**Background**

Electronics and packaging lines lose parts to static: they cling to belts, draw dust or spark when handled. Line builders and maintenance fitters need an ionizing air bar that hangs over a conveyor, load port or bench and blows ionized air onto the work. This is a mid-priced industrial product: cost matters, but reliable operation matters more. Planned volume is 5,000 a year.

**Goals**

- Treat work up to 220 mm wide, 100 to 1,000 mm below the bar.
- Leave no more than ±50 V on the work at 300 mm.
- Let the user set the air flow at the bar, and change settings at the bar or from the floor.
- Show power, running, a high-voltage fault and cleaning due.
- Let the emitting points be wiped in place and replaced without tools.

**Constraints**

- Size: at most 420 mm long with its air fitting, 40 mm wide and 65 mm high. Mass: at most 600 g.
- Supply: 24 V DC, at most 200 mA, on a cable with an 8P8C modular plug that also carries the alarms.
- Air: clean and dry, up to 0.5 MPa, from 6 mm tube. Some users will fit their own G1/8 fitting. Proof pressure 0.6 MPa. Consumption at most 120 l/min at 0.5 MPa.
- Mounting: two existing brackets, 3 mm thick and up to 25 mm wide, each with one M5 × 8 screw. Their spacing varies from 100 to 280 mm.
- Continuous duty at 0 to 50 °C.
- A person who touches an emitting point must draw no more than 0.5 mA of steady current.
- The air may land on bare wafers: no grease or silicone in its path.
- The maker assembles small industrial electronics by hand. There is no money for a mould as long as the bar, and no wire may be soldered or spliced at the assembly bench.

# The design

Heights are counted from the emitters' lower rims, and positions along the bar from its middle.

## What the brief asks of the structure

- Air at 0.6 MPa must stay in its duct, beside electronics and next to metal at several kilovolts.
- The bar weighs about 5 N, so hanging it is easy. Clamping M5 screws at any spacing is the harder mounting load.
- From 0 to 50 °C, plastic and metal change length by different amounts over some 340 mm.

## Decisions

**1. Six emitters at 50 mm, each making both signs.** They span 250 mm. Four over the same span would stand 83 mm apart, almost as far as the nearest work is away. Steady DC needs alternate positive and negative points, so points of one sign would be 100 mm apart. Pulsed ±5.5 kV makes both signs at every tip.

**2. Electronics above the duct.** Side by side, the 22 mm high-voltage module, the 14 mm duct and their walls need 2 + 22 + 2.5 + 14 + 2.5 = 43 mm, over the 40 mm limit. Stacked, the body is 32 mm wide and 51 mm high. Board, module, resistor and high-voltage terminal follow one another along the bar, so the high-voltage leads stay short.

**3. One extruded ABS housing.** Two moulded halves would need the long mould that the brief rules out, and a pressure seam along the bar. An aluminium housing would put conducting metal round a live bus and need a liner. Extruded ABS V0 gives a seamless duct and insulates. Taken as a clamped strip, the 2.5 mm floor between emitters sees 0.6 × 14²/12 = 9.8 N·mm per mm, or 9.4 MPa.

**4. An aluminium rail as lid and mount.** Fixed holes can't follow the brackets. A T-slot in the ABS would creep under screw clamping. The 6063 rail takes captive M5 square nuts in a 12.5 × 4.5 mm slot, slides onto two hooks of the housing and closes the electronics room. It is screwed to the inlet cap only. At the other end it stops 1 mm short of the blind cap, whose top screws slide in it as pins. From 20 °C the housing shrinks about 0.5 mm more than the rail at 0 °C and grows about 0.7 mm more at 50 °C.

**5. Bayonet cartridges.** Needles fixed to the bus would mean opening the bar. Screwed holders need several turns each. A cartridge here goes in, is pushed and turns 90°. Pushing lifts it 0.7 mm, over ramps 0.5 mm high. Its contact spring is compressed 2.7 mm when locked, and at about 5.7 N/mm gives 15 N. Air on the 11 mm bore adds 95 mm² × 0.6 = 57 N at proof pressure, which also seats the lugs.

**6. Separate sockets for the cartridges.** An extrusion can't form ramps and stops, so six moulded ABS sockets are screwed and cemented into the duct floor from below. Air and spring push each one outward with 177 mm² × 0.6 + 15 = 121 N. About 150 mm² of bond carries that at 0.8 MPa. With cement alone, a failed bond would shoot socket and needle at whoever is under the bar, so an M15 × 1 thread holds each socket without it. Counting only the 1.5 mm of floor above the flange, and half of its surface, 15π × 1.5 / 2 = 35 mm² carries the 121 N at 3.4 MPa. A socket takes more than five turns to come out, so a cartridge's quarter turn can't free it. Mould and cutter start the thread at the same angle, so that the keyhole stands square to the bar as the flange seats.

**7. Jets that meter the air.** Two 0.4 mm flutes beside each needle leave 0.30 mm², or 1.8 mm² for all six. The valve's bore, 3.8 mm at its narrowest, has 11.3 mm², so the jets set the flow when the valve is open. Choked flow at 0.5 MPa is about 1.8 × 6 bar absolute × 11.8 = 127 l/min, or about 100 l/min with a discharge factor of 0.8. The air sweeps the tips.

**8. High voltage without wires in the duct.** A flat stainless bus lies against the duct roof, and each cartridge spring bears on it. One brass terminal passes the roof through an O-ring. A 50 MΩ resistor feeds it, so a touch draws 5,500 V / 50 MΩ = 0.11 mA. A resistor of 11 MΩ would just meet the current limit, but a shorted needle would put 2.8 W into it; here it is 0.6 W, in a part rated 3 W.

**9. Ground strips and balance.** Stainless strips along both sides are the counter-electrode. Their current returns straight to the module through its own lead, so the board can measure the current that leaves for the work and trim the two polarities.

**10. Dry seals.** Each duct end has an EPDM gasket, 3 mm thick and squeezed to 2.4 mm. The cartridge O-rings are PTFE-coated FKM, squeezed 20%, and slide without grease.

## Making 5,000 a year

- **Housing and rail:** extruded, sawn and machined. One section each carries the grooves and screw ports.
- **Caps:** injection moulded ABS, shaped to draw without slides. The inlet cap is moulded round a brass G1/8 insert.
- **Sockets:** injection moulded ABS, with two slides for the thread. Its mate in the housing is milled.
- **Cartridges:** injection moulded PBT-GF30, with two slides for groove and lugs.
- **Lenses, window and button:** moulded PC, with flanges that hold them in the wall.
- **Strips, link and bus:** stamped stainless 304. The bus is electropolished, since a burr starts corona.
- **Insert, sleeves and terminal:** turned brass, nickel-plated.
- **Needles:** cut from tungsten wire and ground.
- **Contact springs:** coiled from stainless wire.
- **Control board:** etched FR4 with soldered parts.
- **Gaskets and label:** cut on steel-rule dies.
- **Bought:** throttle valve, potted module, resistor, jack, switch, O-rings, screws, nuts, washers, lugs, boot, high-voltage plug and wire clips.

## Assembly, from the duct outward

1. Slide in the bus and screw the terminal to it through its O-ring.
2. Screw in the sockets with cement on their threads, until the keyholes stand square to the bar. Fit button, window, lenses and wire clips from inside.
3. Lower in the module and screw it on. Add plug, resistor, terminal lug and boot.
4. Plug in the board's leads above the housing, then lower it into its groove.
5. Slide in the strips, already welded to their link, and attach the return lead.
6. Slide on the rail from the blind end, then the nuts. Screw on the rail's earth lug.
7. Fit gaskets and caps, then the valve.
8. Lock in the finished cartridges and stick on the label.

All leads are potted, plugged or crimped; none is soldered at this bench.

## Check against the brief

| Target | Verdict |
|---|---|
| Work 220 mm wide | Emitters span 250 mm; discharge from 100 to 1,000 mm to be tested |
| ±50 V at 300 mm | To be tested |
| Flow and settings | Flow met at the bar: knob on the valve. Settings at the bar: the button works a switch, but what it sets is still to be worked out. From the floor: to be tested, through the infrared window with a separate remote control; neither that nor a receiver is in the model yet |
| Four indications | Two green lenses, one red, one yellow; the lamps behind them have yet to be drawn, and the signals for fault and cleaning to be tested |
| Points wiped in place, replaced without tools | Met: open wells, quarter-turn cartridges |
| 420 × 40 × 65 mm | Met: 382 × 36 × 59 mm with the valve's elbow turned in, over valve, button and screw heads. At the elbow's farthest reach, 21.1 mm from the valve's axis, the bar is 39.5 mm wide or 64.6 mm high. With the duct's axis at 15.5 mm, the elbow may reach at most 65 − (59 − 15.5) = 21.5 mm; one that reaches 22.6 mm would miss by 1 mm, at 41 mm wide or 66 mm high. The bought valve's reach is to be confirmed |
| 600 g | Met: about 510 g |
| 24 V, 200 mA, 8P8C plug | Current met: 3.6 W / 24 V = 150 mA. The jack takes the plug, but its alarm outputs aren't shown; their circuit must be worked out and tested |
| 6 mm tube, G1/8 | Met: push-in valve in a G1/8 insert |
| Proof at 0.6 MPa | To be tested, above all at the socket bonds, and with sockets held by the thread alone |
| 120 l/min at 0.5 MPa | To be tested; estimate 100 l/min |
| Brackets at 100 to 280 mm | Met: up to 311 mm with 25 mm brackets, where they meet the cap sleeves |
| 0 to 50 °C, continuous | Rail play suffices; heat in the closed room to be tested. Creep is open: at 0.5 MPa the duct floor sees 7.8 MPa all the time, and over the socket flanges it is only 1.5 mm thick. This must be worked out for ABS at 50 °C, and the floor thickened if it fails |
| 0.5 mA touch current | Met: 0.11 mA |
| No grease or silicone in the air | Met for the made parts and seals; the bought valve's inside and thread sealant to be confirmed. Plug, boot, high-voltage leads and resistor bed are silicone, outside the duct; the buyer must say if that will do over bare wafers |
| No long mould, no bench soldering | Met |
| Mid-priced | Not costed |

**Weak spots, all still open**

- Only cement seals the sockets, because they go in from below. If a bond fails, the thread holds the socket, but air leaks past it. Unless the buyer allows that leak, the flange needs a seal ring.
- A cartridge turned free with the air on is shot out by 95 mm² × 0.5 = 48 N. It needs a catch, or at least a warning on the label to shut off the air first.
- Bracket screws may enter the rail by 5.5 mm at most. An M5 × 8 through 3 mm enters 5 mm; a longer one can bottom in the slot, so the instructions must name the limit.
- The supply plug just passes the valve's elbow, which may have to be swivelled away. The buyer's own plug must be tried there.
- Reaching the board means taking off the inlet cap and the rail.

design.py (build123d, millimetres) builds the pieces and their assembly, and ends with product, the parts list, where each made piece names the folder of its shop programs. Its other words: bodies: what moves as one, the first standing still; joins: how the copies of a body hold; joints: a tree, each at 0 in the pose drawn; after: joints that move first; holds_by: the pair that keeps a setting, or hand, or load; stops: copies that meet at the end of a range; followers: pushed along until they touch; springs: their two ends; order: each copy with the way it comes from, and how far; show: about six seconds of the product at work; stands: false if it is held, hung or bolted down; mounted: what a wall, door or bench holds; comes_out: pulls right out; yearly: how many are made in a year; spec: the ratings, loads, sizes and flows of such a product; turn: leaves its place by turning; harnesses: wires and cables with their ends, holds and runs, cut to length. Part 1 of 2:

FILE: design.py
"""Ionizing air bar: 24 V DC, pulsed AC on six bayonet emitter cartridges."""

from math import radians, tan

from build123d import *


# Body
PITCH, NOZZLES = 50, 6
NOZZLE_X = [PITCH * (i - (NOZZLES - 1) / 2) for i in range(NOZZLES)]
END = 171  # half the housing's length
HALF = 16  # half the width
BOTTOM, SEAM, TOP = 6.5, 53.5, 57.5
LOW_R, TOP_R = 3, 2
WALL, PLAY = 2, 0.2
SLIDE = 0.4  # play where something slides along an extrusion
BOND = 0.2  # on the diameter of glued seats
INNER = HALF - WALL

# Air duct and its seals
DUCT_W, DUCT_R, DUCT_WALL, ROOF = 14, 4, 2.5, 24.5
FLOOR, CEILING, DUCT_Z = BOTTOM + DUCT_WALL, ROOF - DUCT_WALL, (BOTTOM + ROOF) / 2
GASKET_W, GASKET_H, GASKET_R, GASKET_T, GASKET_SEAT, GASKET_WALL = 18.2, 17.2, 6.1, 3, 2.4, 1.3
PORT_D, PORT_PITCH = 9.73, 0.907  # G1/8, ISO 228
INSERT_D, INSERT_NOSE, INSERT_WAIST, INSERT_GROOVE = 12.7, 11.2, 11.7, 1.1
RING_ROOM = 1.4  # length of a gland for an O-ring of 1 mm cord

# Rail and cap screws
SLOT_W, SLOT_H, SLOT_MOUTH, RAIL_WALL = 12.5, 4.5, 5.5, 1.5  # T-slot for M5 square nuts 12 x 12 x 4; screws enter 5.5 at most
NUT, NUT_H, NUT_X = 12, 4, 120
NUT_RUN = END - NUT_X - NUT / 2
RAIL_Z = TOP - SLOT_H - 2 * RAIL_WALL
RAIL_GAP = 1  # at the blind cap: the housing shrinks 0.5 more than the rail at 0 C, and grows 0.7 more at 50 C
RAIL_L = 2 * END - RAIL_GAP
HOOK_Y, HOOK_T, HOOK_LIP = 12.5, 1.2, 1
HOOK_TOP = SEAM + 2 * HOOK_LIP + SLIDE
SCREW_D, SCREW_L, PILOT_D, CLEAR_D = 2.9, 16, 2.3, 3.4
PIN_HOLE_D, PIN_HOLE_L = 3.2, 13  # in which the rail's free end slides on the blind cap's top screws
SCREW_Y, LOW_Z, HIGH_Z, BOSS_H = 11.5, 10.8, 53, 6
TOP_SCREWS = [(side * 10, HIGH_Z) for side in (-1, 1)]
DUCT_SCREWS = [(side * SCREW_Y, z) for z in (LOW_Z, ROOF) for side in (-1, 1)]
RAIL_EARTH, RAIL_ANCHOR = TOP_SCREWS  # at the inlet end
TOOTHED_D, TOOTHED_T, LUG_SWING = 6, 0.4, 15

# End caps; lengths count from the housing's end
CAP_L, COLLAR_L, SLEEVE_T, CAP_DROP, CAP_BEVEL = 8, 1.5, 1.5, 0.7, 2.5
SLEEVE_HIGH, SLEEVE_LOW, STEP_Z = 3, 10.5, 23
SEAT_L, POCKET_Y, POCKET_Z = 4, 6.5, 50
CORE_HOLES, BOSS_R = [(side * 6.2, z) for side in (-1, 1) for z in (9.3, 22.3)], 4.3
INSERT_L, KNURL_L = CAP_L - PLAY, CAP_L - GASKET_SEAT - RING_ROOM

# Ground strips and the link between them
STRIP_Z, STRIP_SEEN = 15, 5
STRIP_W, STRIP_T, STRIP_Y, GROOVE_T, STRIP_LEAD = 7, 0.46, 14.2, 0.8, 1.5
TAIL_W, TAIL_Y, BEND_R = 4, 10.7, 0.5
LINK_Y, LEG_Y, LEG_TOP, ARCH_Y, LINK_ARCH, LINK_TOP, EARTH_Z = 15.5, 13.5, 21, 5.5, 27, 47, 42
STRIP_L, LINK_FOOT = 2 * END - 2, STRIP_Z - TAIL_W / 2
LINK_HALF = [(LINK_Y, LINK_TOP), (LINK_Y, LEG_TOP), (LEG_Y, LEG_TOP - 2), (LEG_Y, LINK_FOOT), (TAIL_Y, LINK_FOOT), (TAIL_Y, LEG_TOP), (ARCH_Y, LINK_ARCH)]
LINK_CORNERS = LINK_HALF[::-1] + [(-y, z) for y, z in LINK_HALF]
LINK_HOLES = DUCT_SCREWS[2:] + [(0, EARTH_Z)]

# Cartridges
CUP_D, CUP_H, RIBS, RIB_D, RIB_W = 17.5, 5.8, 4, 21, 4  # all six lock with their ribs square to the bar
DECK_Z, WELL_D, JET_D, JET_L = 4, 6, 0.4, 1.5
SEAL_D, GLAND_D, GLAND_Z, GLAND_W = 11, 8.6, 8.5, 2  # for an O-ring 8.5 x 1.5
NECK_D, LUG_W, LUG_H, DETENT, LEAD_IN = 7.6, 3.6, 1.8, 0.5, 0.5
CHANNEL_L, CHANNEL_W, INLET_H = 5.2, 1.4, 1
PUSH, PULL = round(BOTTOM - CUP_H, 1), 20  # to clear the detent, and to come out
SOCKET_D, SOCKET_PITCH, SOCKET_H, LEDGE_Z, FLANGE_D, FLANGE_T = 15, 1, 6.5, 4.8, 18, 1  # M15 x 1 holds a socket if its cement fails
LUG_Z = BOTTOM + SOCKET_H
NECK_TOP = LUG_Z + LUG_H
NEEDLE_D, NEEDLE_L, TIP_D, TIP_ANGLE, TIP_Z = 1, 12, 0.1, 20, 2.5
TIP_L = (NEEDLE_D - TIP_D) / 2 / tan(radians(TIP_ANGLE / 2))
JET_Y = (NEEDLE_D + JET_D) / 2
HOLDER_D, SHANK_D, SHANK_L, NOSE_D, NOSE_L, MOUTH = 3, 3.05, 7, 2, 2, 0.2
SHOULDER_T, TAIL_D, TAIL_L, TAIL_LEAD = 0.5, 3.9, 1, 0.3
NEEDLE_GRIP = TIP_Z + NEEDLE_L - (NECK_TOP - SHANK_L)

# High voltage
BUS_L, BUS_W, BUS_T, BUS_SLOT, BUS_MOUTH, BUS_COLLAR = 280, 8, 0.76, 1.1, 6.4, 0.9
SPRING_D, SPRING_WIRE, SPRING_FREE = 5.2, 0.7, 8.6  # 15 N locked, 19 N pushed in
SPRING_Z = NECK_TOP + SHOULDER_T
SPRING_L = CEILING - BUS_T - SPRING_Z
FEED_X, FEED_D, FEED_SEAT_D = 135, 6, 7.5  # an O-ring 6 x 1 seals between the two diameters
SPOT_D, FEED_Z = 14, ROOF - 0.3  # spot face under the terminal and its boot
BARREL_L = FEED_Z - CEILING + 0.1  # the terminal tightens on the bus, and leaves the roof unclamped
TERMINAL_Z = CEILING + BARREL_L
TERMINAL_AF, TERMINAL_H, TAP_L, DRILL_L = 9.525, 13.5, 5.5, 6.5
STUD_D, STUD_L, STUD_OUT = 3, 8, 3.5  # a stainless set screw, locked in the terminal
M3_AF, WASHER_T, LUG_T, LUG_L, CRIMP_D = 5.5, 0.5, 0.8, 10, 2.4
BOOT_BORE, BOOT_H, BOOT_WALL, BOOT_SLIT, HV_LEAD_D = 10.6, 18, 1.5, 0.5, 2.5
HV_LEAD_Z = TERMINAL_Z + TERMINAL_H + CRIMP_D / 2
MODULE_L, MODULE_W, MODULE_H, MODULE_HOLES = 100, 22, 20, 80
RESISTOR_L, RESISTOR_H, RESISTOR_X = 25, 10, 92
RESISTOR_Y = INNER - RESISTOR_H / 2

# Panel
LABEL_L, LABEL_H, LABEL_R, LABEL_T, LABEL_X = 130, 33, 2.5, 0.25, -85
LABEL_Z = SEAM - LABEL_H / 2
PANEL_Z, BUTTON_X, WINDOW_X = 31, -123, -110.5
LAMP_X = [-100.5 + 8 * i for i in range(4)]
LENS_D, BUTTON_D = CLEAR_D, 4.4  # holes in the wall
LIGHT_PIPE_L, LENS_PROUD, BUTTON_PROUD = 3.8, 0.9, 1.6
PANEL_HOLES = [(BUTTON_X, BUTTON_D), (WINDOW_X, BUTTON_D)] + [(x, LENS_D) for x in LAMP_X]
LABEL_HOLES = [(x - LABEL_X, PANEL_Z - LABEL_Z, d + 1.4) for x, d in PANEL_HOLES]

# Control board
SWITCH_BODY, SWITCH_H, STROKE, BUTTON_GAP = 3.5, 6, 0.25, 0.5
BOARD_L, BOARD_T, BOARD_PLAY, GUIDE_H, GUIDE_T = 125, 1.6, 0.5, 1.5, 1.2
BOARD_H, BOARD_Z = RAIL_Z - ROOF - 2 * PLAY, ROOF
BOARD_Y = -INNER + FLANGE_T + BUTTON_GAP + SWITCH_H + BOARD_T  # its rear face
TONGUE_L, TONGUE_IN = 5, 2
BOARD_CORNERS = [(0, 0), (BOARD_L, 0), (BOARD_L, BOARD_H), (0, BOARD_H), (0, BOARD_H - TONGUE_IN),
                 (-TONGUE_L, BOARD_H - TONGUE_IN), (-TONGUE_L, TONGUE_IN), (0, TONGUE_IN)]
JACK_L, JACK_W, JACK_H, JACK_PINS, JACK_X, JACK_Z = 17.8, 15.3, 15, 15.2, -178, 39.5  # 8P8C, IEC 60603-7
PEG_D, PEG_AT, PEG_SPAN = 3.2, 7.6, 11.43
PLUG_X, EARTH_PLUG_X, EARTH_PLUG_Z = -60, -156, 34
MODULE_X, MODULE_Z = -END + BOARD_L + BOARD_PLAY + MODULE_L / 2, ROOF + (BOSS_H + MODULE_H) / 2
MODULE_SCREW_X = [MODULE_X + side * MODULE_HOLES / 2 for side in (-1, 1)]

# Wiring
MODULE_START, MODULE_END = MODULE_X - MODULE_L / 2, MODULE_X + MODULE_L / 2
DRIVE_Y, RETURN_Y, LEADS_Z, LEADS_PITCH = 9.5, -5.5, 30, 1.2  # where the module's leads leave the potting
HV_WELL_D, HV_WELL_L, HV_WELL_Y = 6, 14, 2
HV_PLUG_D, HV_GRIP_D, HV_GRIP_L = 6.2, 8, 5
TAB_W, TAB_T, TAB_L = 2.8, 0.8, 7  # quick-connect tab, IEC 61210
HV_SWING, RETURN_SWING = 15, 45  # the lugs are turned toward their leads
CLIP_BASE, CLIP_T, WIRE_BORE, BUNDLE_BORE = 10, 1.2, 1.4, 2.8
JAW_W, JAW_T, JAW_OPENING = 4, 0.6, 0.65  # the opening as a share of the bore
WIRE_Y, BUNDLE_Y = (INNER - CLIP_T - bore / 2 for bore in (WIRE_BORE, BUNDLE_BORE))
RETURN_CLIPS = [Vector(x, -WIRE_Y, ROOF + (BOSS_H + CLIP_BASE) / 2) for x in (80, 115, 150)]  # on the wall across from the HV leads
EARTH_CLIP, DRIVE_CLIP = Vector(-148, WIRE_Y, 42), Vector(-80, BUNDLE_Y, 43)  # in a finger's reach behind the board

# Throttle valve; lengths count from the cap's face
VALVE_D, HEX_L, BANJO_AT, BANJO_L, KNOB_L = 10, 8, 10, 7, 7
BRANCH_L, ELBOW_L, ELBOW_SWING, VALVE_TURN = 10.5, 15, 27, 13  # the elbow reaches 21.1 from the valve's axis; 21.5 at most
TUBE_D, VALVE_BORE = 6, 4  # push-in socket for 6 mm tube
VALVE_THREAD_L, MAKE_UP = 6, 2  # R1/8, ISO 7-1: screwed in, and left to tighten on

UP = (Align.CENTER, Align.CENTER, Align.MIN)
DOWN = (Align.CENTER, Align.CENTER, Align.MAX)


def band(u0, u1, v0, v1, mode=Mode.ADD):
    """A rectangle between its four sides."""
    with Locations(((u0 + u1) / 2, (v0 + v1) / 2)):
        Rectangle(u1 - u0, v1 - v0, mode=mode)


def turned(*points):
    """A solid of revolution about Z from (radius, z) corners."""
    with BuildPart() as part:
        with BuildSketch(Plane.XZ):
            Polygon(*points, align=None)
        revolve(axis=Axis.Z)
    return part.part


def outline(grow=0):
    """The outer section of the bar."""
    with BuildSketch() as section:
        band(-HALF - grow, HALF + grow, BOTTOM - grow, TOP + grow)
        fillet(section.vertices().group_by(Axis.Y)[0], LOW_R + grow)
        fillet(section.vertices().group_by(Axis.Y)[-1], TOP_R + grow)
    return section.sketch


def housing_section():
    duct_side, front, rear = DUCT_W / 2 + DUCT_WALL, BOARD_Y - BOARD_T - PLAY, BOARD_Y + PLAY
    with BuildSketch() as section:
        add(outline())
        band(0, HALF, BOTTOM, SEAM, Mode.INTERSECT)
        # Electronics room, and the hook for the rail
        Polygon((0, STRIP_Z), (duct_side, STRIP_Z), (duct_side, 13), (HOOK_Y, 13), (HOOK_Y, ROOF), (INNER, ROOF),
                (INNER, RAIL_Z), (HOOK_Y, RAIL_Z + 1.5), (HOOK_Y, SEAM), (0, SEAM), align=None, mode=Mode.SUBTRACT)
        band(HOOK_Y, HOOK_Y + HOOK_T, SEAM, HOOK_TOP)
        band(HOOK_Y, HOOK_Y + WALL, HOOK_TOP - HOOK_LIP, HOOK_TOP)
        # Undercut groove for the ground strip
        band(STRIP_Y, HALF, STRIP_Z - STRIP_SEEN / 2, STRIP_Z + STRIP_SEEN / 2, Mode.SUBTRACT)
        with Locations((STRIP_Y + GROOVE_T / 2, STRIP_Z)):
            Rectangle(GROOVE_T, STRIP_W + SLIDE, mode=Mode.SUBTRACT)
        with Locations((SCREW_Y, LOW_Z)):  # open screw ports round the duct
            Circle(PILOT_D / 2, mode=Mode.SUBTRACT)
            Rectangle(1.2, 3, align=(Align.CENTER, Align.MIN), mode=Mode.SUBTRACT)
        with Locations((duct_side, ROOF)):
            RectangleRounded(HALF - duct_side, BOSS_H, 1.5, align=(Align.MIN, Align.CENTER))
        with Locations((SCREW_Y, ROOF)):
            Circle(PILOT_D / 2, mode=Mode.SUBTRACT)
            Rectangle(3, 1.2, align=(Align.MAX, Align.CENTER), mode=Mode.SUBTRACT)
        mirror(about=Plane.YZ)
        # Air duct, with the board's groove on it and the slot for the bus in it
        with Locations((0, DUCT_Z)):
            RectangleRounded(2 * duct_side, ROOF - BOTTOM, DUCT_R + DUCT_WALL)
        band(front - GUIDE_T, rear + GUIDE_T, CEILING - BUS_SLOT, ROOF + GUIDE_H)
        band(front, rear, ROOF, ROOF + GUIDE_H, Mode.SUBTRACT)
        with Locations((0, FLOOR)):
            RectangleRounded(DUCT_W, CEILING - 2 * BUS_SLOT - FLOOR, DUCT_R, align=(Align.CENTER, Align.MIN), mode=Mode.SUBTRACT)
        band(-BUS_MOUTH / 2, BUS_MOUTH / 2, DUCT_Z, CEILING, Mode.SUBTRACT)
        with Locations((0, CEILING - BUS_SLOT / 2)):
            SlotCenterToCenter(BUS_W, BUS_SLOT, mode=Mode.SUBTRACT)
    return section.sketch


def make_housing():
    with BuildPart() as housing:
        with BuildSketch(Plane.YZ):
            add(housing_section())
        extrude(amount=END, both=True)
        with Locations([(x, 0, BOTTOM) for x in NOZZLE_X]):  # threaded socket seats
            Cylinder((FLANGE_D + BOND) / 2, FLANGE_T, align=UP, mode=Mode.SUBTRACT)
            Cylinder(SOCKET_D / 2, SOCKET_H + LUG_H, align=UP, mode=Mode.SUBTRACT)
        with Locations((FEED_X, 0, FEED_Z)):  # HV feed-through
            Cylinder(SPOT_D / 2, 2 * GUIDE_H, align=UP, mode=Mode.SUBTRACT)
            CounterBoreHole((FEED_D + PLAY) / 2, FEED_SEAT_D / 2, RING_ROOM, DUCT_WALL)
        with BuildSketch(Plane.XZ.offset(INNER)):
            for x, d in PANEL_HOLES:
                with Locations((x, PANEL_Z)):
                    Circle(d / 2)
        with BuildSketch(Plane.XZ.offset(-HALF)):  # module screws
            with Locations([(x, MODULE_Z) for x in MODULE_SCREW_X]):
                Circle(CLEAR_D / 2)
        extrude(amount=WALL, mode=Mode.SUBTRACT)
    return housing.part


def rail_section():
    front, rear, under = BOARD_Y - BOARD_T - PLAY, BOARD_Y + PLAY, TOP - RAIL_WALL
    with BuildSketch() as section:
        add(outline())
        band(0, HALF, SEAM, TOP, Mode.INTERSECT)
        # T-slot, hook channel, screw port and board groove
        band(0, HOOK_Y - PLAY, RAIL_Z, SEAM)
        band(0, SLOT_W / 2, under - SLOT_H, under, Mode.SUBTRACT)
        band(0, SLOT_MOUTH / 2, under, TOP, Mode.SUBTRACT)
        band(HOOK_Y - PLAY, HOOK_Y + HOOK_T + PLAY, SEAM, HOOK_TOP + SLIDE, Mode.SUBTRACT)
        band(HOOK_Y - PLAY, HOOK_Y + WALL + PLAY, SEAM + HOOK_LIP, HOOK_TOP + SLIDE, Mode.SUBTRACT)
        with Locations(TOP_SCREWS[1]):
            Circle(PILOT_D / 2, mode=Mode.SUBTRACT)
            Polygon((-0.4, 0), (-0.9, RAIL_Z - HIGH_Z), (0.9, RAIL_Z - HIGH_Z), (0.4, 0), align=None, mode=Mode.SUBTRACT)
        mirror(about=Plane.YZ)
        band(front - GUIDE_T, front, RAIL_Z - GUIDE_H, RAIL_Z)
        band(rear, rear + GUIDE_T, RAIL_Z - GUIDE_H, RAIL_Z)
        fillet([v for v in section.vertices() if abs(v.X) < INNER - PLAY or v.Y < TOP - TOP_R - PLAY], 0.3)
    return section.sketch


def make_rail():
    with BuildPart() as rail:
        with BuildSketch(Plane.YZ):
            add(rail_section())
        extrude(amount=RAIL_L / 2, both=True)
        with Locations(Plane.YZ.offset(RAIL_L / 2)), Locations(TOP_SCREWS):
            Hole(PIN_HOLE_D / 2, PIN_HOLE_L)
    return rail.part


def cap_outline(grow, drop):
    """The outer section of a cap, bevelled along its lower edges."""
    with BuildSketch() as section:
        band(-HALF - grow, HALF + grow, BOTTOM - drop, TOP + grow)
        chamfer(section.vertices().group_by(Axis.Y)[0], CAP_BEVEL)
        fillet(section.vertices().group_by(Axis.Y)[-1], TOP_R + grow)
    return section.sketch


def gasket_outline(grow=0):
    with BuildSketch() as section:
        with Locations((0, DUCT_Z)):
            RectangleRounded(GASKET_W + 2 * grow, GASKET_H + 2 * grow, GASKET_R + grow)
    return section.sketch


def cap_body():
    """The outside of a cap; Z points away from the housing's end."""
    with BuildPart() as body:
        with BuildSketch(Plane.XY.offset(-SLEEVE_LOW)):
            add(cap_outline(SLEEVE_T, SLEEVE_T))
        extrude(amount=SLEEVE_LOW + COLLAR_L, taper=0.6)
        chamfer(body.edges().group_by(Axis.Z)[-1], 0.5)
        with BuildSketch(Plane.XY.offset(COLLAR_L)):
            add(cap_outline(0, CAP_DROP))
        extrude(amount=CAP_L - COLLAR_L, taper=1)
        fillet(body.edges().group_by(Axis.Z)[-1], 0.5)
        with BuildSketch(Plane.XY.offset(SEAT_L)):  # open corner pockets for the top screws
            with Locations((POCKET_Y, POCKET_Z)):
                RectangleRounded(HALF, HALF, 2, align=Align.MIN)
            mirror(about=Plane.YZ)
        extrude(amount=CAP_L, dir=(0, 0, 1), taper=-1, mode=Mode.SUBTRACT)
        with BuildSketch(Plane.XY.offset(CAP_L)):  # cored from outside, so that a wall shuts the rail's slot
            with Locations((0, POCKET_Z)):
                RectangleRounded(2 * (POCKET_Y - WALL), TOP - WALL - POCKET_Z, 1, align=(Align.CENTER, Align.MIN))
        extrude(amount=WALL - CAP_L, taper=1, mode=Mode.SUBTRACT)
        with Locations([(y, z, SEAT_L) for y, z in DUCT_SCREWS]):
            Cone(3, 3.1, CAP_L - SEAT_L, align=UP, mode=Mode.SUBTRACT)
        with Locations([(y, z, CAP_L) for y, z in CORE_HOLES]):
            Cone(0.9, 1, CAP_L - GASKET_SEAT - WALL, align=DOWN, mode=Mode.SUBTRACT)
    return body.part


def cap_shell(top_hole):
    """What both caps share."""
    with BuildPart() as cap:
        add(cap_body())
        with BuildSketch(Plane.XY.offset(-SLEEVE_LOW)):
            add(outline(SLIDE))
        extrude(amount=SLEEVE_LOW, taper=0.6, mode=Mode.SUBTRACT)
        with BuildSketch(Plane.XY.offset(-SLEEVE_LOW)):  # the sleeve is shorter above the duct
            band(-2 * HALF, 2 * HALF, STEP_Z, 2 * TOP)
        extrude(amount=SLEEVE_LOW - SLEEVE_HIGH, taper=1, mode=Mode.SUBTRACT)
        with BuildSketch() as hollow:  # cored between the screw seats and the wall round the gasket
            band(-INNER, INNER, ROOF + BOSS_R, POCKET_Z - SLEEVE_T)
            band(BOSS_R - SCREW_Y, SCREW_Y - BOSS_R, DUCT_Z + GASKET_H / 2 + GASKET_WALL, JACK_Z)
            band(GASKET_W / 2 + GASKET_WALL, INNER, LOW_Z + BOSS_R, ROOF - BOSS_R)
            band(-INNER, -GASKET_W / 2 - GASKET_WALL, LOW_Z + BOSS_R, ROOF - BOSS_R)
            fillet(hollow.vertices(), 1)
        extrude(amount=CAP_L - WALL, taper=1, mode=Mode.SUBTRACT)
        with BuildSketch():  # gasket recess, walled all round
            add(gasket_outline(PLAY / 2))
        extrude(amount=GASKET_SEAT, mode=Mode.SUBTRACT)
        for places, d in ((TOP_SCREWS, top_hole), (DUCT_SCREWS, CLEAR_D)):
            with Locations(places):
                Cone(d / 2 + 0.02, d / 2 - 0.02, SEAT_L, align=UP, mode=Mode.SUBTRACT)
    return cap.part


def insert_body(nose=INSERT_NOSE):
    """The outside of the port insert, its outer face at the origin: a grooved, knurled collar and a smooth nose."""
    with BuildPart() as body:
        Cylinder(INSERT_D / 2, KNURL_L, align=DOWN)
        Cylinder(nose / 2, INSERT_L, align=DOWN)
        with Locations((0, 0, -KNURL_L / 2)):
            Cylinder(INSERT_D, INSERT_GROOVE, mode=Mode.SUBTRACT)
            Cylinder(INSERT_WAIST / 2, INSERT_GROOVE)
    return body.part


def make_inlet_cap():
    with BuildPart() as cap:
        add(cap_shell(CLEAR_D))
        with Locations((0, DUCT_Z, CAP_L)):  # the insert, and round its nose an open gland that the gasket covers
            add(insert_body(INSERT_D), mode=Mode.SUBTRACT)
        with BuildSketch(Plane.XY.offset(CAP_L - WALL)):  # window for the jack
            with Locations((-BOARD_Y - JACK_H / 2, JACK_Z)):
                Rectangle(JACK_H + 2 * BOARD_PLAY, JACK_W + 2 * BOARD_PLAY)
        extrude(amount=WALL, taper=1, mode=Mode.SUBTRACT)
        with Locations(Pos(*RAIL_EARTH) * Rot(0, 0, -LUG_SWING)):  # clear of the rail's earth screw and its lug
            Cone(TOOTHED_D / 2 + 0.3, TOOTHED_D / 2 - 0.1, SEAT_L, align=UP, mode=Mode.SUBTRACT)
            Box(CRIMP_D + 1, LUG_L, TOOTHED_T + CRIMP_D + PLAY, align=(Align.CENTER, Align.MAX, Align.MIN), mode=Mode.SUBTRACT)
    return cap.part


def make_blind_cap():
    with BuildPart() as cap:
        add(cap_shell(PILOT_D))
        with BuildSketch():  # the pad is cored to a ring
            with Locations((0, DUCT_Z)):
                Circle(INSERT_D / 2)
        extrude(amount=CAP_L - WALL, taper=1, mode=Mode.SUBTRACT)
        # Room for the earth link and for the strips' tails, outside the wall round the gasket
        for y, top, depth in ((LINK_Y, LINK_TOP, STRIP_T), (STRIP_Y + STRIP_T, LINK_FOOT + TAIL_W, 2 * STRIP_T + SLIDE)):
            with BuildSketch():
                band(-y - SLIDE, y + SLIDE, LINK_FOOT - 1, top + SLIDE)
                add(gasket_outline(GASKET_WALL), mode=Mode.SUBTRACT)
            extrude(amount=depth, dir=(0, 0, 1), mode=Mode.SUBTRACT)
    return cap.part


def make_port_insert():
    with BuildPart() as insert:
        add(insert_body())
        chamfer(insert.edges().sort_by(Axis.Z)[0], 0.3)
        Hole(PORT_D / 2)
    return insert.part


def make_gasket():
    with BuildPart() as gasket:
        with BuildSketch():
            RectangleRounded(GASKET_W, GASKET_H, GASKET_R)
            Circle(INSERT_NOSE / 2, mode=Mode.SUBTRACT)
        extrude(amount=GASKET_T)
    return gasket.part


def make_ground_strip():
    """Lies along X with its show face down; the tail turns up round the housing's end."""
    inside = END + STRIP_T
    with BuildPart() as strip:
        with BuildSketch(Plane.XZ) as side:
            band(0, inside + STRIP_T, 0, STRIP_Y + STRIP_T - TAIL_Y)
            band(0, inside, STRIP_T, HALF, Mode.SUBTRACT)
            fillet(side.vertices().sort_by_distance((inside, STRIP_T))[0], BEND_R)
            fillet(side.vertices().sort_by_distance((inside + STRIP_T, 0))[0], BEND_R + STRIP_T)
        extrude(amount=TAIL_W / 2, both=True)
        Box(STRIP_L, STRIP_W, STRIP_T, align=UP)
        chamfer(strip.edges().filter_by(Axis.Z).group_by(Axis.X)[0], STRIP_LEAD)
    return strip.part


def make_earth_link():
    with BuildPart() as link:
        with BuildSketch() as blank:
            Polygon(*LINK_CORNERS, align=None)
            fillet(blank.vertices(), 1)
            with Locations(LINK_HOLES):
                Circle(CLEAR_D / 2, mode=Mode.SUBTRACT)
        extrude(amount=STRIP_T)
    return link.part


def socket_body():
    """A socket without its bore and slots."""
    flank, r = LUG_W / 2, DUCT_W / 2 - 0.06
    with BuildPart() as body:
        with BuildSketch(Plane.YZ):  # detent ramp, and a block that ends the turn both ways
            with Locations((0, SOCKET_H)):
                Polygon((-flank - 1.9, 0), (-flank - 0.1, 0), (-flank - 0.5, DETENT), (-flank - 0.9, DETENT), align=None)
                band(flank, SOCKET_D / 2, 0, LUG_H)
        catch = extrude(amount=r)
        add(catch.rotate(Axis.Z, 180))
        Cylinder(r, NECK_TOP, align=UP, mode=Mode.INTERSECT)
        Cylinder(FLANGE_D / 2, FLANGE_T, align=UP)
        Cylinder(SOCKET_D / 2, SOCKET_H, align=UP)
    return body.part


def socket_bore():
    """The seal's bore, and the funnel that leads neck and lugs into the keyhole."""
    r, neck, slot = SEAL_D / 2, NECK_D / 2 + PLAY, LUG_W + 2 * PLAY
    with BuildPart() as bore:
        with BuildSketch(Plane.XZ), Locations((0, LEDGE_Z)):
            Trapezoid(slot + 2 * LEAD_IN, LEAD_IN, 45, align=(Align.CENTER, Align.MIN))
        extrude(amount=r, both=True)
        Cylinder(r - 0.02, SOCKET_H, align=UP, mode=Mode.INTERSECT)
        add(turned((0, 0), (r + 0.4, 0), (r + 0.02, 0.8), (r - 0.02, LEDGE_Z), (neck + LEAD_IN, LEDGE_Z),
                   (neck, LEDGE_Z + LEAD_IN), (0, LEDGE_Z + LEAD_IN)))
    return bore.part


def make_socket():
    with BuildPart() as socket:
        add(socket_body())
        add(socket_bore(), mode=Mode.SUBTRACT)
        with BuildSketch(Plane.XY.offset(LEDGE_Z + LEAD_IN)):  # keyhole for neck and lugs
            Rectangle(LUG_W + 2 * PLAY, SEAL_D)
            Circle(SEAL_D / 2 - 0.02, mode=Mode.INTERSECT)
            Circle(NECK_D / 2 + PLAY)
        extrude(amount=WALL + LUG_H, taper=-0.6, mode=Mode.SUBTRACT)
    return socket.part


def bayonet_lugs():
    """Both lugs as one bar, chamfered on top to find the keyhole."""
    with BuildPart() as lugs:
        with BuildSketch(Plane.XY.offset(LUG_Z)):
            Rectangle(SEAL_D, LUG_W)
            Circle(SEAL_D / 2 - PLAY, mode=Mode.INTERSECT)
        extrude(amount=LUG_H)
        chamfer(lugs.edges().group_by(Axis.Z)[-1], LEAD_IN)
    return lugs.part


def make_cartridge():
    land, root, low, high = SEAL_D / 2 - 0.15, GLAND_D / 2, GLAND_Z - GLAND_W / 2, GLAND_Z + GLAND_W / 2
    with BuildPart() as cartridge:
        with BuildSketch(Plane.XY.offset(CUP_H)):
            Circle(CUP_D / 2)
            with PolarLocations(RIB_D / 2 - RIB_W / 2, RIBS):
                RectangleRounded(RIB_W, RIB_W, 1)
        extrude(amount=-CUP_H, taper=1)
        fillet(cartridge.edges().group_by(Axis.Z)[0], 0.4)
        with GridLocations(CUP_D, 0, 2, 1):  # index pits, which lie along the bar when it is locked
            Cone(0.9, 0.6, 0.5, align=UP, mode=Mode.SUBTRACT)
        # Cup, and the rim that guards the tip
        add(turned((4.2, 0), (6.9, 0), (6.8, DECK_Z), (4.3, DECK_Z)), mode=Mode.SUBTRACT)
        fillet(cartridge.edges().filter_by_position(Axis.Z, DECK_Z - 0.1, DECK_Z + 0.1), 0.4)
        Cone(WELL_D / 2, WELL_D / 2 - 0.5, CUP_H, align=UP, mode=Mode.SUBTRACT)
        # Stem with O-ring groove and bayonet lugs
        add(turned((0, CUP_H), (land, CUP_H), (land, low), (root, low), (root, high), (land, high), (land, high + 1),
                   (NECK_D / 2, high + 1), (NECK_D / 2, NECK_TOP), (0, NECK_TOP)))
        add(bayonet_lugs())
        # Air passes under the sleeve's shoulder, down both sides of its seat, and out by two flutes along the needle
        with Locations((0, 0, NECK_TOP)):
            Box(CHANNEL_W, NECK_D, INLET_H, align=DOWN, mode=Mode.SUBTRACT)
        with BuildSketch(Plane.XY.offset(NECK_TOP - INLET_H)):
            RectangleRounded(CHANNEL_W, CHANNEL_L, 0.5)
        extrude(amount=CUP_H + JET_L + INLET_H - NECK_TOP, taper=0.6, mode=Mode.SUBTRACT)
        with Locations((0, 0, CUP_H + JET_L)):
            Cylinder(HOLDER_D / 2, NECK_TOP, align=UP, mode=Mode.SUBTRACT)
        with BuildSketch(Plane.XY.offset(CUP_H)):
            Circle(NEEDLE_D / 2)
            SlotCenterToCenter(2 * JET_Y, JET_D, rotation=90)
        extrude(amount=JET_L, mode=Mode.SUBTRACT)
    return cartridge.part


def make_needle():
    return turned((0, 0), (TIP_D / 2, 0), (NEEDLE_D / 2, TIP_L), (NEEDLE_D / 2, NEEDLE_L), (0, NEEDLE_L))


def make_needle_sleeve():
    """Crimp nose at the origin, then knurled shank, shoulder and the tail that the spring's end coil grips."""
    bore, nose, shank, shoulder, tail = NEEDLE_D / 2, NOSE_D / 2, SHANK_D / 2, SPRING_D / 2, TAIL_D / 2
    seat, end = SHANK_L + SHOULDER_T, SHANK_L + SHOULDER_T + TAIL_L
    return turned((0, NEEDLE_GRIP + 0.3), (bore, NEEDLE_GRIP), (bore, MOUTH), (bore + MOUTH, 0), (nose, 0), (nose, NOSE_L),
                  (shank, NOSE_L + 1), (shank, SHANK_L), (shoulder, SHANK_L), (shoulder, seat), (tail, seat),
                  (tail, end - TAIL_LEAD), (tail - TAIL_LEAD, end), (0, end))


def make_contact_spring():
    with BuildPart() as spring:  # a coil, drawn as its envelope
        Cylinder(SPRING_D / 2, SPRING_L, align=UP)
        Hole(SPRING_D / 2 - SPRING_WIRE)
    return spring.part


def make_hv_bus():
    """A flat strip for the springs to bear on, with a drawn and tapped collar for the terminal's stud."""
    with BuildPart() as bus:
        with BuildSketch():
            RectangleRounded(BUS_L, BUS_W, 3)
        extrude(amount=BUS_T)
        with Locations((FEED_X, 0)):
            Cylinder((STUD_D + BUS_T) / 2, BUS_T + BUS_COLLAR, align=UP)
            Hole(STUD_D / 2)
    return bus.part


def make_hv_terminal():
    """Hexagon above the origin, and below it the barrel that the O-ring seals on."""
    barrel = FEED_D / 2
    with BuildPart() as terminal:
        with BuildSketch():
            RegularPolygon(TERMINAL_AF / 2, 6, major_radius=False)
        extrude(amount=TERMINAL_H)
        add(turned((0, 0), (barrel, 0), (barrel, 0.5 - BARREL_L), (barrel - 0.2, -BARREL_L), (0, -BARREL_L)))
        with Locations(Pos(0, 0, TERMINAL_H), Pos(0, 0, -BARREL_L) * Rot(180, 0, 0)):  # blind M3 for the lug's screw and the stud
            Hole(1.5, TAP_L)
            Hole(1.25, DRILL_L)
    return terminal.part


def panel_plug(d, proud):
    """A flanged, round-nosed plug that stands proud of the wall."""
    with BuildPart() as plug:
        Cylinder(d / 2 + 1, FLANGE_T, align=DOWN)
        Cylinder(d / 2, WALL + proud, align=UP)
        fillet(plug.edges().sort_by(Axis.Z)[-1], 1)
    return plug.part


def make_lens():
    with BuildPart() as lens:
        add(panel_plug(LENS_D - PLAY, LENS_PROUD))
        Cylinder((LENS_D - PLAY) / 2, LIGHT_PIPE_L, align=DOWN)  # light pipe to the lamp
    return lens.part


def make_button():
    with BuildPart() as button:
        add(panel_plug(BUTTON_D - PLAY, BUTTON_PROUD))
        chamfer(button.edges().sort_by(Axis.Z)[0], 0.4)  # ramp for the switch as the board goes in
    return button.part


def make_label():
    with BuildPart() as label:
        with BuildSketch():
            RectangleRounded(LABEL_L, LABEL_H, LABEL_R)
            for x, y, d in LABEL_HOLES:
                with Locations((x, y)):
                    Circle(d / 2, mode=Mode.SUBTRACT)
        extrude(amount=LABEL_T)
    return label.part


def make_control_board():
    """Its shoulder meets the inlet cap; the tongue carries the jack into it."""
    with BuildPart() as board:
        with BuildSketch() as blank:
            Polygon(*BOARD_CORNERS, align=None)
            fillet(blank.vertices(), 0.5)
            with Locations((END + JACK_X + PEG_AT, JACK_Z - BOARD_Z)), GridLocations(0, PEG_SPAN, 1, 2):
                Circle(PEG_D / 2, mode=Mode.SUBTRACT)
        extrude(amount=BOARD_T)
    return board.part


# Bought parts

def make_valve_stem():
    with BuildPart() as stem:
        with BuildSketch():
            RegularPolygon(VALVE_D / 2, 6, major_radius=False, rotation=-VALVE_TURN)
        extrude(amount=HEX_L)
        add(turned((0, MAKE_UP), (5, MAKE_UP), (5.6, MAKE_UP + 0.4), (5.6, HEX_L - 0.4), (5, HEX_L), (0, HEX_L)), mode=Mode.INTERSECT)
        Cylinder(4.2, BANJO_AT, align=UP)
        with Locations((0, 0, MAKE_UP)):
            Cylinder(PORT_D / 2, VALVE_THREAD_L + MAKE_UP, align=DOWN)  # R1/8 tapers 1 in 16
        Hole(VALVE_BORE / 2)
    return stem.part


BRANCH = Pos(0, 0, BANJO_AT + BANJO_L / 2) * Rot(-90, 0, 0)
ELBOW = Pos(0, BRANCH_L, BANJO_AT + BANJO_L / 2) * Rot(0, 90 + ELBOW_SWING, 0)


def make_valve_body():
    with BuildPart() as body:
        with Locations((0, 0, BANJO_AT)):
            Cylinder(VALVE_D / 2, BANJO_L, align=UP)
        with Locations(BRANCH):
            add(turned((0, 0), (3.3, 0), (3.3, 5.2), (4, 5.5), (4, BRANCH_L + 3.5), (3, BRANCH_L + 4.5), (0, BRANCH_L + 4.5)))
        with Locations(ELBOW):  # tube socket with its release collar
            add(turned((0, 0), (3.7, 0), (3.7, 4), (4.7, 5), (4.7, ELBOW_L - 2.5), (3.6, ELBOW_L - 2.5), (3.6, ELBOW_L - 1.2),
                       (4.4, ELBOW_L - 1.2), (4.4, ELBOW_L), (0, ELBOW_L)))
            Cylinder(VALVE_BORE / 2 - 0.1, ELBOW_L, align=UP, mode=Mode.SUBTRACT)
            with Locations((0, 0, 5)):
                Cylinder(TUBE_D / 2, ELBOW_L, align=UP, mode=Mode.SUBTRACT)
        with Locations(BRANCH):
            Cylinder(VALVE_BORE / 2, BRANCH_L + 2.5, align=UP, mode=Mode.SUBTRACT)
        with Locations((0, 0, BANJO_AT)):
            Cylinder(3, BANJO_L - 1, align=UP, mode=Mode.SUBTRACT)
    return body.part


def make_valve_knob():
    with BuildPart() as knob:
        Cylinder(VALVE_D / 2, KNOB_L, align=UP)
        fillet(knob.edges().sort_by(Axis.Z)[-1], 1.2)
        with PolarLocations(VALVE_D / 2 + 0.3, 8):
            Cylinder(0.8, KNOB_L, align=UP, mode=Mode.SUBTRACT)
    return knob.part


def make_hv_module():
    with BuildPart() as module:
        Box(MODULE_L, MODULE_W, MODULE_H, align=(Align.CENTER, Align.MAX, Align.CENTER))
        with Locations(Plane.XZ), GridLocations(MODULE_HOLES, 0, 2, 1):
            Hole(1.5, 6)
        with Locations(Pos(MODULE_L / 2 - HV_WELL_L, HV_WELL_Y - INNER, HV_LEAD_Z - MODULE_Z) * Rot(0, 90, 0)):  # the output tab in its well
            Cylinder(HV_WELL_D / 2, HV_WELL_L, align=UP, mode=Mode.SUBTRACT)
            Box(TAB_W, TAB_T, TAB_L, align=UP)
    return module.part


def make_hv_plug():
    """Its nose is at the origin; the silicone body seals the module's well."""
    with BuildPart() as plug:
        Cylinder(HV_PLUG_D / 2, HV_WELL_L, align=UP)
        with Locations((0, 0, HV_WELL_L)):
            Cylinder(HV_GRIP_D / 2, HV_GRIP_L, align=UP)
        chamfer(plug.edges().sort_by(Axis.Z)[0], LEAD_IN)
        Box(TAB_W, TAB_T, TAB_L, align=UP, mode=Mode.SUBTRACT)
    return plug.part


def make_clip(bore):
    """The wires lie along X and are pressed between two round-tipped jaws; the adhesive base faces +Y."""
    with BuildPart() as clip:
        with BuildSketch(Plane.YZ) as jaws:
            Circle(bore / 2 + JAW_T)
            Circle(bore / 2, mode=Mode.SUBTRACT)
            Rectangle(CLIP_BASE, JAW_OPENING * bore, align=(Align.MAX, Align.CENTER), mode=Mode.SUBTRACT)
            fillet(jaws.vertices(), 0.2)
        extrude(amount=JAW_W / 2, both=True)
        with Locations((0, bore / 2)):
            Box(CLIP_BASE, CLIP_T, CLIP_BASE, align=(Align.CENTER, Align.MIN, Align.CENTER))
    return clip.part


def make_resistor():
    with BuildPart() as resistor:
        Box(RESISTOR_L, RESISTOR_H, RESISTOR_H)
    return resistor.part


def make_terminal_boot():
    """It grips the terminal's corners, and its hood covers the lug; the hood's end is slit, to go down over the lead."""
    with BuildPart() as boot:
        for grow, mode in ((BOOT_WALL, Mode.ADD), (0, Mode.SUBTRACT)):
            with BuildSketch():
                Circle(BOOT_BORE / 2 + grow)
                Rectangle(LUG_L + SLIDE + grow, HV_LEAD_D + 2 * (SLIDE + grow), align=(Align.MAX, Align.CENTER))
            extrude(amount=BOOT_H + grow, mode=mode)
        fillet(boot.edges().group_by(Axis.Z)[-1], 1)
        with Locations(Pos(0, 0, HV_LEAD_Z - FEED_Z) * Rot(0, -90, 0)):
            Cylinder(HV_LEAD_D / 2, 2 * LUG_L, align=UP, mode=Mode.SUBTRACT)
        Box(2 * LUG_L, BOOT_SLIT, HV_LEAD_Z - FEED_Z, align=(Align.MAX, Align.CENTER, Align.MIN), mode=Mode.SUBTRACT)
    return boot.part


def make_jack():
    """Its mouth is at x = 0; it stands on z = 0."""
    with BuildPart() as jack:
        Box(JACK_L, JACK_W, JACK_H, align=(Align.MIN, Align.CENTER, Align.MIN))
        with BuildSketch(Plane.YZ):
            band(-5.95, 5.95, 2.5, 9.3)
            band(-3.1, 3.1, 9.3, 11)
            band(-2, 2, 11, 12.5)
        extrude(amount=14, mode=Mode.SUBTRACT)
        with Locations((PEG_AT, 0)), GridLocations(0, PEG_SPAN, 1, 2):
            Cylinder((PEG_D - PLAY) / 2, BOARD_T + 0.4, align=DOWN)
    return jack.part


def make_switch():
    with BuildPart() as switch:
        Box(6, 6, SWITCH_BODY, align=UP)
        with Locations((0, 0, SWITCH_BODY)):
            Hole(1.8, 1 + STROKE)
    return switch.part


def make_switch_stem():
    with BuildPart() as stem:
        Cylinder(1.75, SWITCH_H - SWITCH_BODY + 1, align=DOWN)
    return stem.part


def make_ring_lug():
    with BuildPart() as lug:
        with BuildSketch():
            Circle(2.8)
            band(0, LUG_L, -1, 1)
            Circle(1.6, mode=Mode.SUBTRACT)
        extrude(amount=LUG_T)
        with Locations(Pos(LUG_L, 0, CRIMP_D / 2 + 0.1) * Rot(0, 90, 0)):
            Cylinder(CRIMP_D / 2, 4.5, align=DOWN)
    return lug.part


def make_pan_screw(d, length, head):
    with BuildPart() as screw:
        Cylinder(head / 2, 2.4, align=UP)
        fillet(screw.edges().sort_by(Axis.Z)[-1], 1.2)
        with Locations((0, 0, 2.4)), PolarLocations(0, 2, angular_range=180):
            Box(3, 0.7, 2.6, mode=Mode.SUBTRACT)
        Cylinder(d / 2, length, align=DOWN)
    return screw.part


def make_stud():
    with BuildPart() as stud:
        Cylinder(STUD_D / 2, STUD_L, align=DOWN)
        with BuildSketch():
            RegularPolygon(0.75, 6, major_radius=False)
        extrude(amount=-2, mode=Mode.SUBTRACT)
    return stud.part


def make_nut(sides, across, height, d):
    with BuildPart() as nut:
        with BuildSketch():
            RegularPolygon(across / 2, sides, major_radius=False, rotation=180 / sides)
            Circle(d / 2, mode=Mode.SUBTRACT)
        extrude(amount=height)
    return nut.part


def make_washer(d, thickness):
    with BuildPart() as washer:  # waves or teeth pressed flat
        Cylinder(d / 2, thickness, align=UP)
        Hole(1.6)
    return washer.part


def make_o_ring(bore, cord):
    with BuildPart() as ring:
        Torus((bore + cord) / 2, cord / 2)
    return ring.part

RIGHT = Plane.YZ.offset(END).location
LEFT = Rot(0, 0, 180) * RIGHT
VALVE = LEFT * Pos(0, DUCT_Z, CAP_L) * Rot(0, 0, VALVE_TURN)
RAIL_LUG = LEFT * Pos(*RAIL_EARTH, TOOTHED_T) * Rot(0, 0, -90 - LUG_SWING)
LINK_LUG = RIGHT * Pos(0, EARTH_Z) * Rot(0, 180, RETURN_SWING - 90)
HV_LUG = Pos(FEED_X, 0, TERMINAL_Z + TERMINAL_H) * Rot(0, 0, 180 - HV_SWING)
FRONT, REAR = Rot(90, 0, 0), Rot(-90, 0, 0)

if __name__ == "__main__":
    gasket, strip, lens, button, lug = make_gasket(), make_ground_strip(), make_lens(), make_button(), make_ring_lug()
    socket, cartridge, needle, sleeve = make_socket(), make_cartridge(), make_needle(), make_needle_sleeve()
    spring, seal, square_nut = make_contact_spring(), make_o_ring(8.5, 1.5), make_nut(4, NUT, NUT_H, 5)
    cap_screw, screw, wire_clip = make_pan_screw(SCREW_D, SCREW_L, 5.5), make_pan_screw(3, 6, 5.6), make_clip(WIRE_BORE)
    assembly = Compound(children=[
        Location() * make_housing(),  # Housing-1
        Pos(-RAIL_GAP / 2, 0, 0) * make_rail(),  # Rail-1
        LEFT * make_inlet_cap(),  # Inlet cap-1
        RIGHT * make_blind_cap(),  # Blind cap-1
        LEFT * Pos(0, DUCT_Z, CAP_L) * make_port_insert(),  # Port insert-1
        LEFT * Pos(0, DUCT_Z, GASKET_SEAT + RING_ROOM / 2) * make_o_ring(11, 1),  # Insert O-ring-1
        *[end * Pos(0, DUCT_Z, GASKET_SEAT - GASKET_T) * gasket for end in (LEFT, RIGHT)],  # Gasket
        *[LEFT * Pos(y, z, SEAT_L) * cap_screw for y, z in DUCT_SCREWS + [RAIL_ANCHOR]],  # Cap screw
        *[RIGHT * Pos(y, z, SEAT_L) * cap_screw for y, z in DUCT_SCREWS + TOP_SCREWS],  # Cap screw
        Pos(0, -STRIP_Y - STRIP_T, STRIP_Z) * REAR * strip,  # Ground strip-1
        Pos(0, STRIP_Y + STRIP_T, STRIP_Z) * FRONT * strip,  # Ground strip-2
        RIGHT * make_earth_link(),  # Earth link-1
        RIGHT * Pos(0, EARTH_Z, STRIP_T) * screw,  # Earth screw-1
        LINK_LUG * lug,  # Ring lug-1
        RIGHT * Pos(0, EARTH_Z, -LUG_T) * Rot(0, 180, 0) * make_nut(6, M3_AF, 4, 3),  # Earth nut-1
        *[Pos(x, 0, RAIL_Z + RAIL_WALL) * square_nut for x in (-NUT_X, NUT_X)],  # Mounting nut
        *[Pos(x, 0, BOTTOM) * socket for x in NOZZLE_X],  # Socket
        *[Pos(x, 0, 0) * cartridge for x in NOZZLE_X],  # Cartridge
        *[Pos(x, 0, TIP_Z) * needle for x in NOZZLE_X],  # Needle
        *[Pos(x, 0, NECK_TOP - SHANK_L) * sleeve for x in NOZZLE_X],  # Needle sleeve
        *[Pos(x, 0, GLAND_Z) * seal for x in NOZZLE_X],  # Cartridge O-ring
        *[Pos(x, 0, SPRING_Z) * spring for x in NOZZLE_X],  # Contact spring
        Pos(0, 0, CEILING) * Rot(180, 0, 0) * make_hv_bus(),  # HV bus-1
        Pos(FEED_X, 0, TERMINAL_Z) * make_hv_terminal(),  # HV terminal-1
        Pos(FEED_X, 0, CEILING - STUD_OUT) * Rot(180, 0, 0) * make_stud(),  # Terminal stud-1
        Pos(FEED_X, 0, FEED_Z - RING_ROOM / 2) * make_o_ring(FEED_D, 1),  # Terminal O-ring-1
        HV_LUG * lug,  # Ring lug-2
        Pos(FEED_X, 0, TERMINAL_Z + TERMINAL_H + LUG_T) * make_washer(7, WASHER_T),  # Spring washer-1
        Pos(FEED_X, 0, TERMINAL_Z + TERMINAL_H + LUG_T + WASHER_T) * screw,  # Terminal screw-1
        Pos(FEED_X, 0, FEED_Z) * Rot(0, 0, -HV_SWING) * make_terminal_boot(),  # Terminal boot-1
        Pos(RESISTOR_X, RESISTOR_Y, HV_LEAD_Z) * make_resistor(),  # Limiting resistor-1
        LEFT * Pos(*RAIL_EARTH) * make_washer(TOOTHED_D, TOOTHED_T),  # Toothed washer-1
        RAIL_LUG * lug,  # Ring lug-3
        RAIL_LUG * Pos(0, 0, LUG_T) * cap_screw,  # Rail earth screw-1
        Pos(MODULE_X, INNER, MODULE_Z) * make_hv_module(),  # HV module-1
        *[Pos(x, HALF, MODULE_Z) * REAR * screw for x in MODULE_SCREW_X],  # Module screw
        Pos(MODULE_END - HV_WELL_L, HV_WELL_Y, HV_LEAD_Z) * Rot(0, 90, 0) * make_hv_plug(),  # HV plug-1
        *[Pos(at) * Rot(0, 0, 180) * wire_clip for at in RETURN_CLIPS],  # Wire clip
        Pos(EARTH_CLIP) * wire_clip,  # Wire clip-4
        Pos(DRIVE_CLIP) * make_clip(BUNDLE_BORE),  # Bundle clip-1
        Pos(-END, BOARD_Y, BOARD_Z) * FRONT * make_control_board(),  # Control board-1
        Pos(JACK_X, BOARD_Y, JACK_Z) * REAR * make_jack(),  # Jack-1
        Pos(BUTTON_X, BOARD_Y - BOARD_T, PANEL_Z) * FRONT * make_switch(),  # Switch-1
        Pos(BUTTON_X, BOARD_Y - BOARD_T - SWITCH_H, PANEL_Z) * FRONT * make_switch_stem(),  # Switch stem-1
        Pos(BUTTON_X, -INNER, PANEL_Z) * FRONT * button,  # Button-1
        Pos(WINDOW_X, -INNER, PANEL_Z) * FRONT * button,  # Infrared window-1
        *[Pos(x, -INNER, PANEL_Z) * FRONT * lens for x in LAMP_X[:2]],  # Green lens
        Pos(LAMP_X[2], -INNER, PANEL_Z) * FRONT * lens,  # Red lens-1
        Pos(LAMP_X[3], -INNER, PANEL_Z) * FRONT * lens,  # Yellow lens-1
        Pos(LABEL_X, -HALF, LABEL_Z) * FRONT * make_label(),  # Label-1
        VALVE * make_valve_stem(),  # Valve stem-1
        VALVE * make_valve_body(),  # Valve body-1
        VALVE * Pos(0, 0, BANJO_AT + BANJO_L) * make_valve_knob(),  # Valve knob-1
    ])


def copies(name, first=1, last=NOZZLES):
    return [f"{name}-{i}" for i in range(first, last + 1)]


def put(names, way, travel):
    return {"put": names, "from": way, "travel": travel}


def made(folder, material, finish, **more):
    return {"folder": folder, "material": material, "finish": finish, **more}


def thread(male, d, pitch, start, end):
    return {"male": male, "d": d, "pitch": pitch, "from": start, "to": end}


def wire_end(on, by, at, out, **more):
    return {"on": on, "by": by, "at": tuple(at), "out": tuple(out), **more}


def ring(on, lug, place):
    """A lead's end in the crimp barrel of a ring lug."""
    return wire_end(on, "ring M3", (place * Pos(LUG_L, 0, CRIMP_D / 2)).position, place.x_axis.direction, drawn=lug, after=lug)


def clipped(clip, at, **more):
    return {"by": clip, "at": tuple(at), "along": EAST, **more}


def loop(clip, *offsets):
    """The points that a slack loop is led through, counted from its clip."""
    return [tuple(clip + offset) for offset in offsets]


def hv_lead(name, after, net, way, length, end):
    """One of the resistor's two potted leads, UL 3239."""
    potted = wire_end("Limiting resistor-1", "lead", Vector(RESISTOR_X, RESISTOR_Y, HV_LEAD_Z) + Vector(way) * RESISTOR_L / 2, way)
    return {"name": name, "after": after, "ends": {"resistor": potted, "terminal": end}, "runs": [["resistor", length, "terminal"]],
            "cables": [{"kind": "1x0.34 red silicone HV cable 10 kV", "d": HV_LEAD_D, "from": "resistor", "to": "terminal",
                        "cores": [[net, "1", "1", "red", 0.00011]]}]}


EAST, WEST, NORTH, SOUTH, ABOVE, BELOW = (1, 0, 0), (-1, 0, 0), (0, 1, 0), (0, -1, 0), (0, 0, 1), (0, 0, -1)
DRIVE_WIRES = [("+24V", "red", 0.125), ("POS", "orange", 0.125), ("NEG", "blue", 0.125),
               ("MONITOR", "white", 0.001), ("RETURN", "yellow", 0.001), ("GND", "black", 0.001)]
CLIPS = copies("Wire clip", 1, 4) + ["Bundle clip-1"]
EMITTERS = list(enumerate(NOZZLE_X, 1))
CREAM, GREY = "#e8e1d3 plastic", "#83878d plastic"
THROTTLE = "elbow throttle valve, R1/8 taper thread with sealant, push-in 6 mm, 1 MPa, elbow reach at most 21.5 mm"
TACTILE = "tactile switch 6 x 6 x 6, 3.2 N, 12 V 50 mA"

product = {
    "name": "Ionizing air bar",
    "yearly": 5000,
    "pieces": {
        "Housing": made("housing", "ABS V0", CREAM,
                        threads=[thread(False, SOCKET_D, SOCKET_PITCH, (x, 0, BOTTOM + FLANGE_T), (x, 0, LUG_Z)) for x in NOZZLE_X]),
        "Rail": made("rail", "aluminium 6063-T6", "aluminium"),
        "Inlet cap": made("inlet_cap", "ABS V0", GREY),
        "Blind cap": made("blind_cap", "ABS V0", GREY),
        "Port insert": made("port_insert", "brass C360", "nickel", threads=[thread(False, PORT_D, PORT_PITCH, (0, 0, 0), (0, 0, -INSERT_L))]),
        "Gasket": made("gasket", "rubber EPDM", "black rubber"),
        "Ground strip": made("ground_strip", "stainless steel 304", "stainless steel"),
        "Earth link": made("earth_link", "stainless steel 304", "stainless steel"),
        "Socket": made("socket", "ABS V0", CREAM, threads=[thread(True, SOCKET_D, SOCKET_PITCH, (0, 0, FLANGE_T), (0, 0, SOCKET_H))]),
        "Cartridge": made("cartridge", "PBT-GF30 V0", CREAM),
        "Needle": made("needle", "tungsten", "steel"),
        "Needle sleeve": made("needle_sleeve", "brass C260", "nickel"),
        "Contact spring": made("contact_spring", "stainless steel 304", "stainless steel"),
        "HV bus": made("hv_bus", "stainless steel 304", "stainless steel",
                       threads=[thread(False, STUD_D, 0.5, (FEED_X, 0, 0), (FEED_X, 0, BUS_T + BUS_COLLAR))]),
        "HV terminal": made("hv_terminal", "brass C360", "nickel",
                            threads=[thread(False, STUD_D, 0.5, (0, 0, -BARREL_L), (0, 0, TAP_L - BARREL_L)),
                                     thread(False, 3, 0.5, (0, 0, TERMINAL_H), (0, 0, TERMINAL_H - TAP_L))]),
        "Control board": made("control_board", "FR4", "green plastic"),
        "Button": made("button", "PC", "#d8d2c8 plastic"),
        "Infrared window": made("button", "PC", "#45464c plastic"),
        "Green lens": made("lens", "PC", "#2f9468 plastic"),
        "Red lens": made("lens", "PC", "#a0303c plastic"),
        "Yellow lens": made("lens", "PC", "#c9c060 plastic"),
        "Label": made("label", "PC", "#17171c plastic"),
        "Cap screw": {"bought": "TAPPING 2.9x16"},
        "Rail earth screw": {"bought": "TAPPING 2.9x16"},
        "Earth screw": {"bought": "ISO7045 M3x6"},
        "Module screw": {"bought": "ISO7045 M3x6"},
        "Terminal screw": {"bought": "ISO7045 M3x6"},
        "Terminal stud": {"bought": "ISO4026 M3x8", "material": "stainless steel 304", "finish": "stainless steel"},
        "Spring washer": {"bought": "DIN137 M3"},
        "Earth nut": {"bought": "ISO10511 M3"},
        "Toothed washer": {"bought": "toothed lock washer DIN 6797 A 3.2", "material": "stainless steel 304", "finish": "stainless steel", "grams": 0.05},
        "Mounting nut": {"bought": "square nut M5, 12 x 12 x 4", "material": "stainless steel 304", "finish": "stainless steel", "grams": 4,
                         "threads": [thread(False, 5, 0.8, (0, 0, 0), (0, 0, NUT_H))]},
        "Cartridge O-ring": {"bought": "ORING 8.5x1.5", "material": "rubber FKM"},  # PTFE-coated: it slides without grease at about 5 N
        "Insert O-ring": {"bought": "ORING 11x1", "material": "rubber FKM"},
        "Terminal O-ring": {"bought": "ORING 6x1", "material": "rubber FKM"},
        "Ring lug": {"bought": "crimp ring terminal M3, for 0.1 to 0.5 mm2", "material": "copper", "finish": "tin", "grams": 0.3},
        "Limiting resistor": {"bought": "cased high-voltage resistor 50 Mohm 10 kV 3 W, with potted leads", "finish": "#7a2a22 plastic", "grams": 5},
        "Terminal boot": {"bought": "right-angle terminal boot, silicone, 15 kV", "material": "silicone", "finish": "red rubber", "grams": 2},
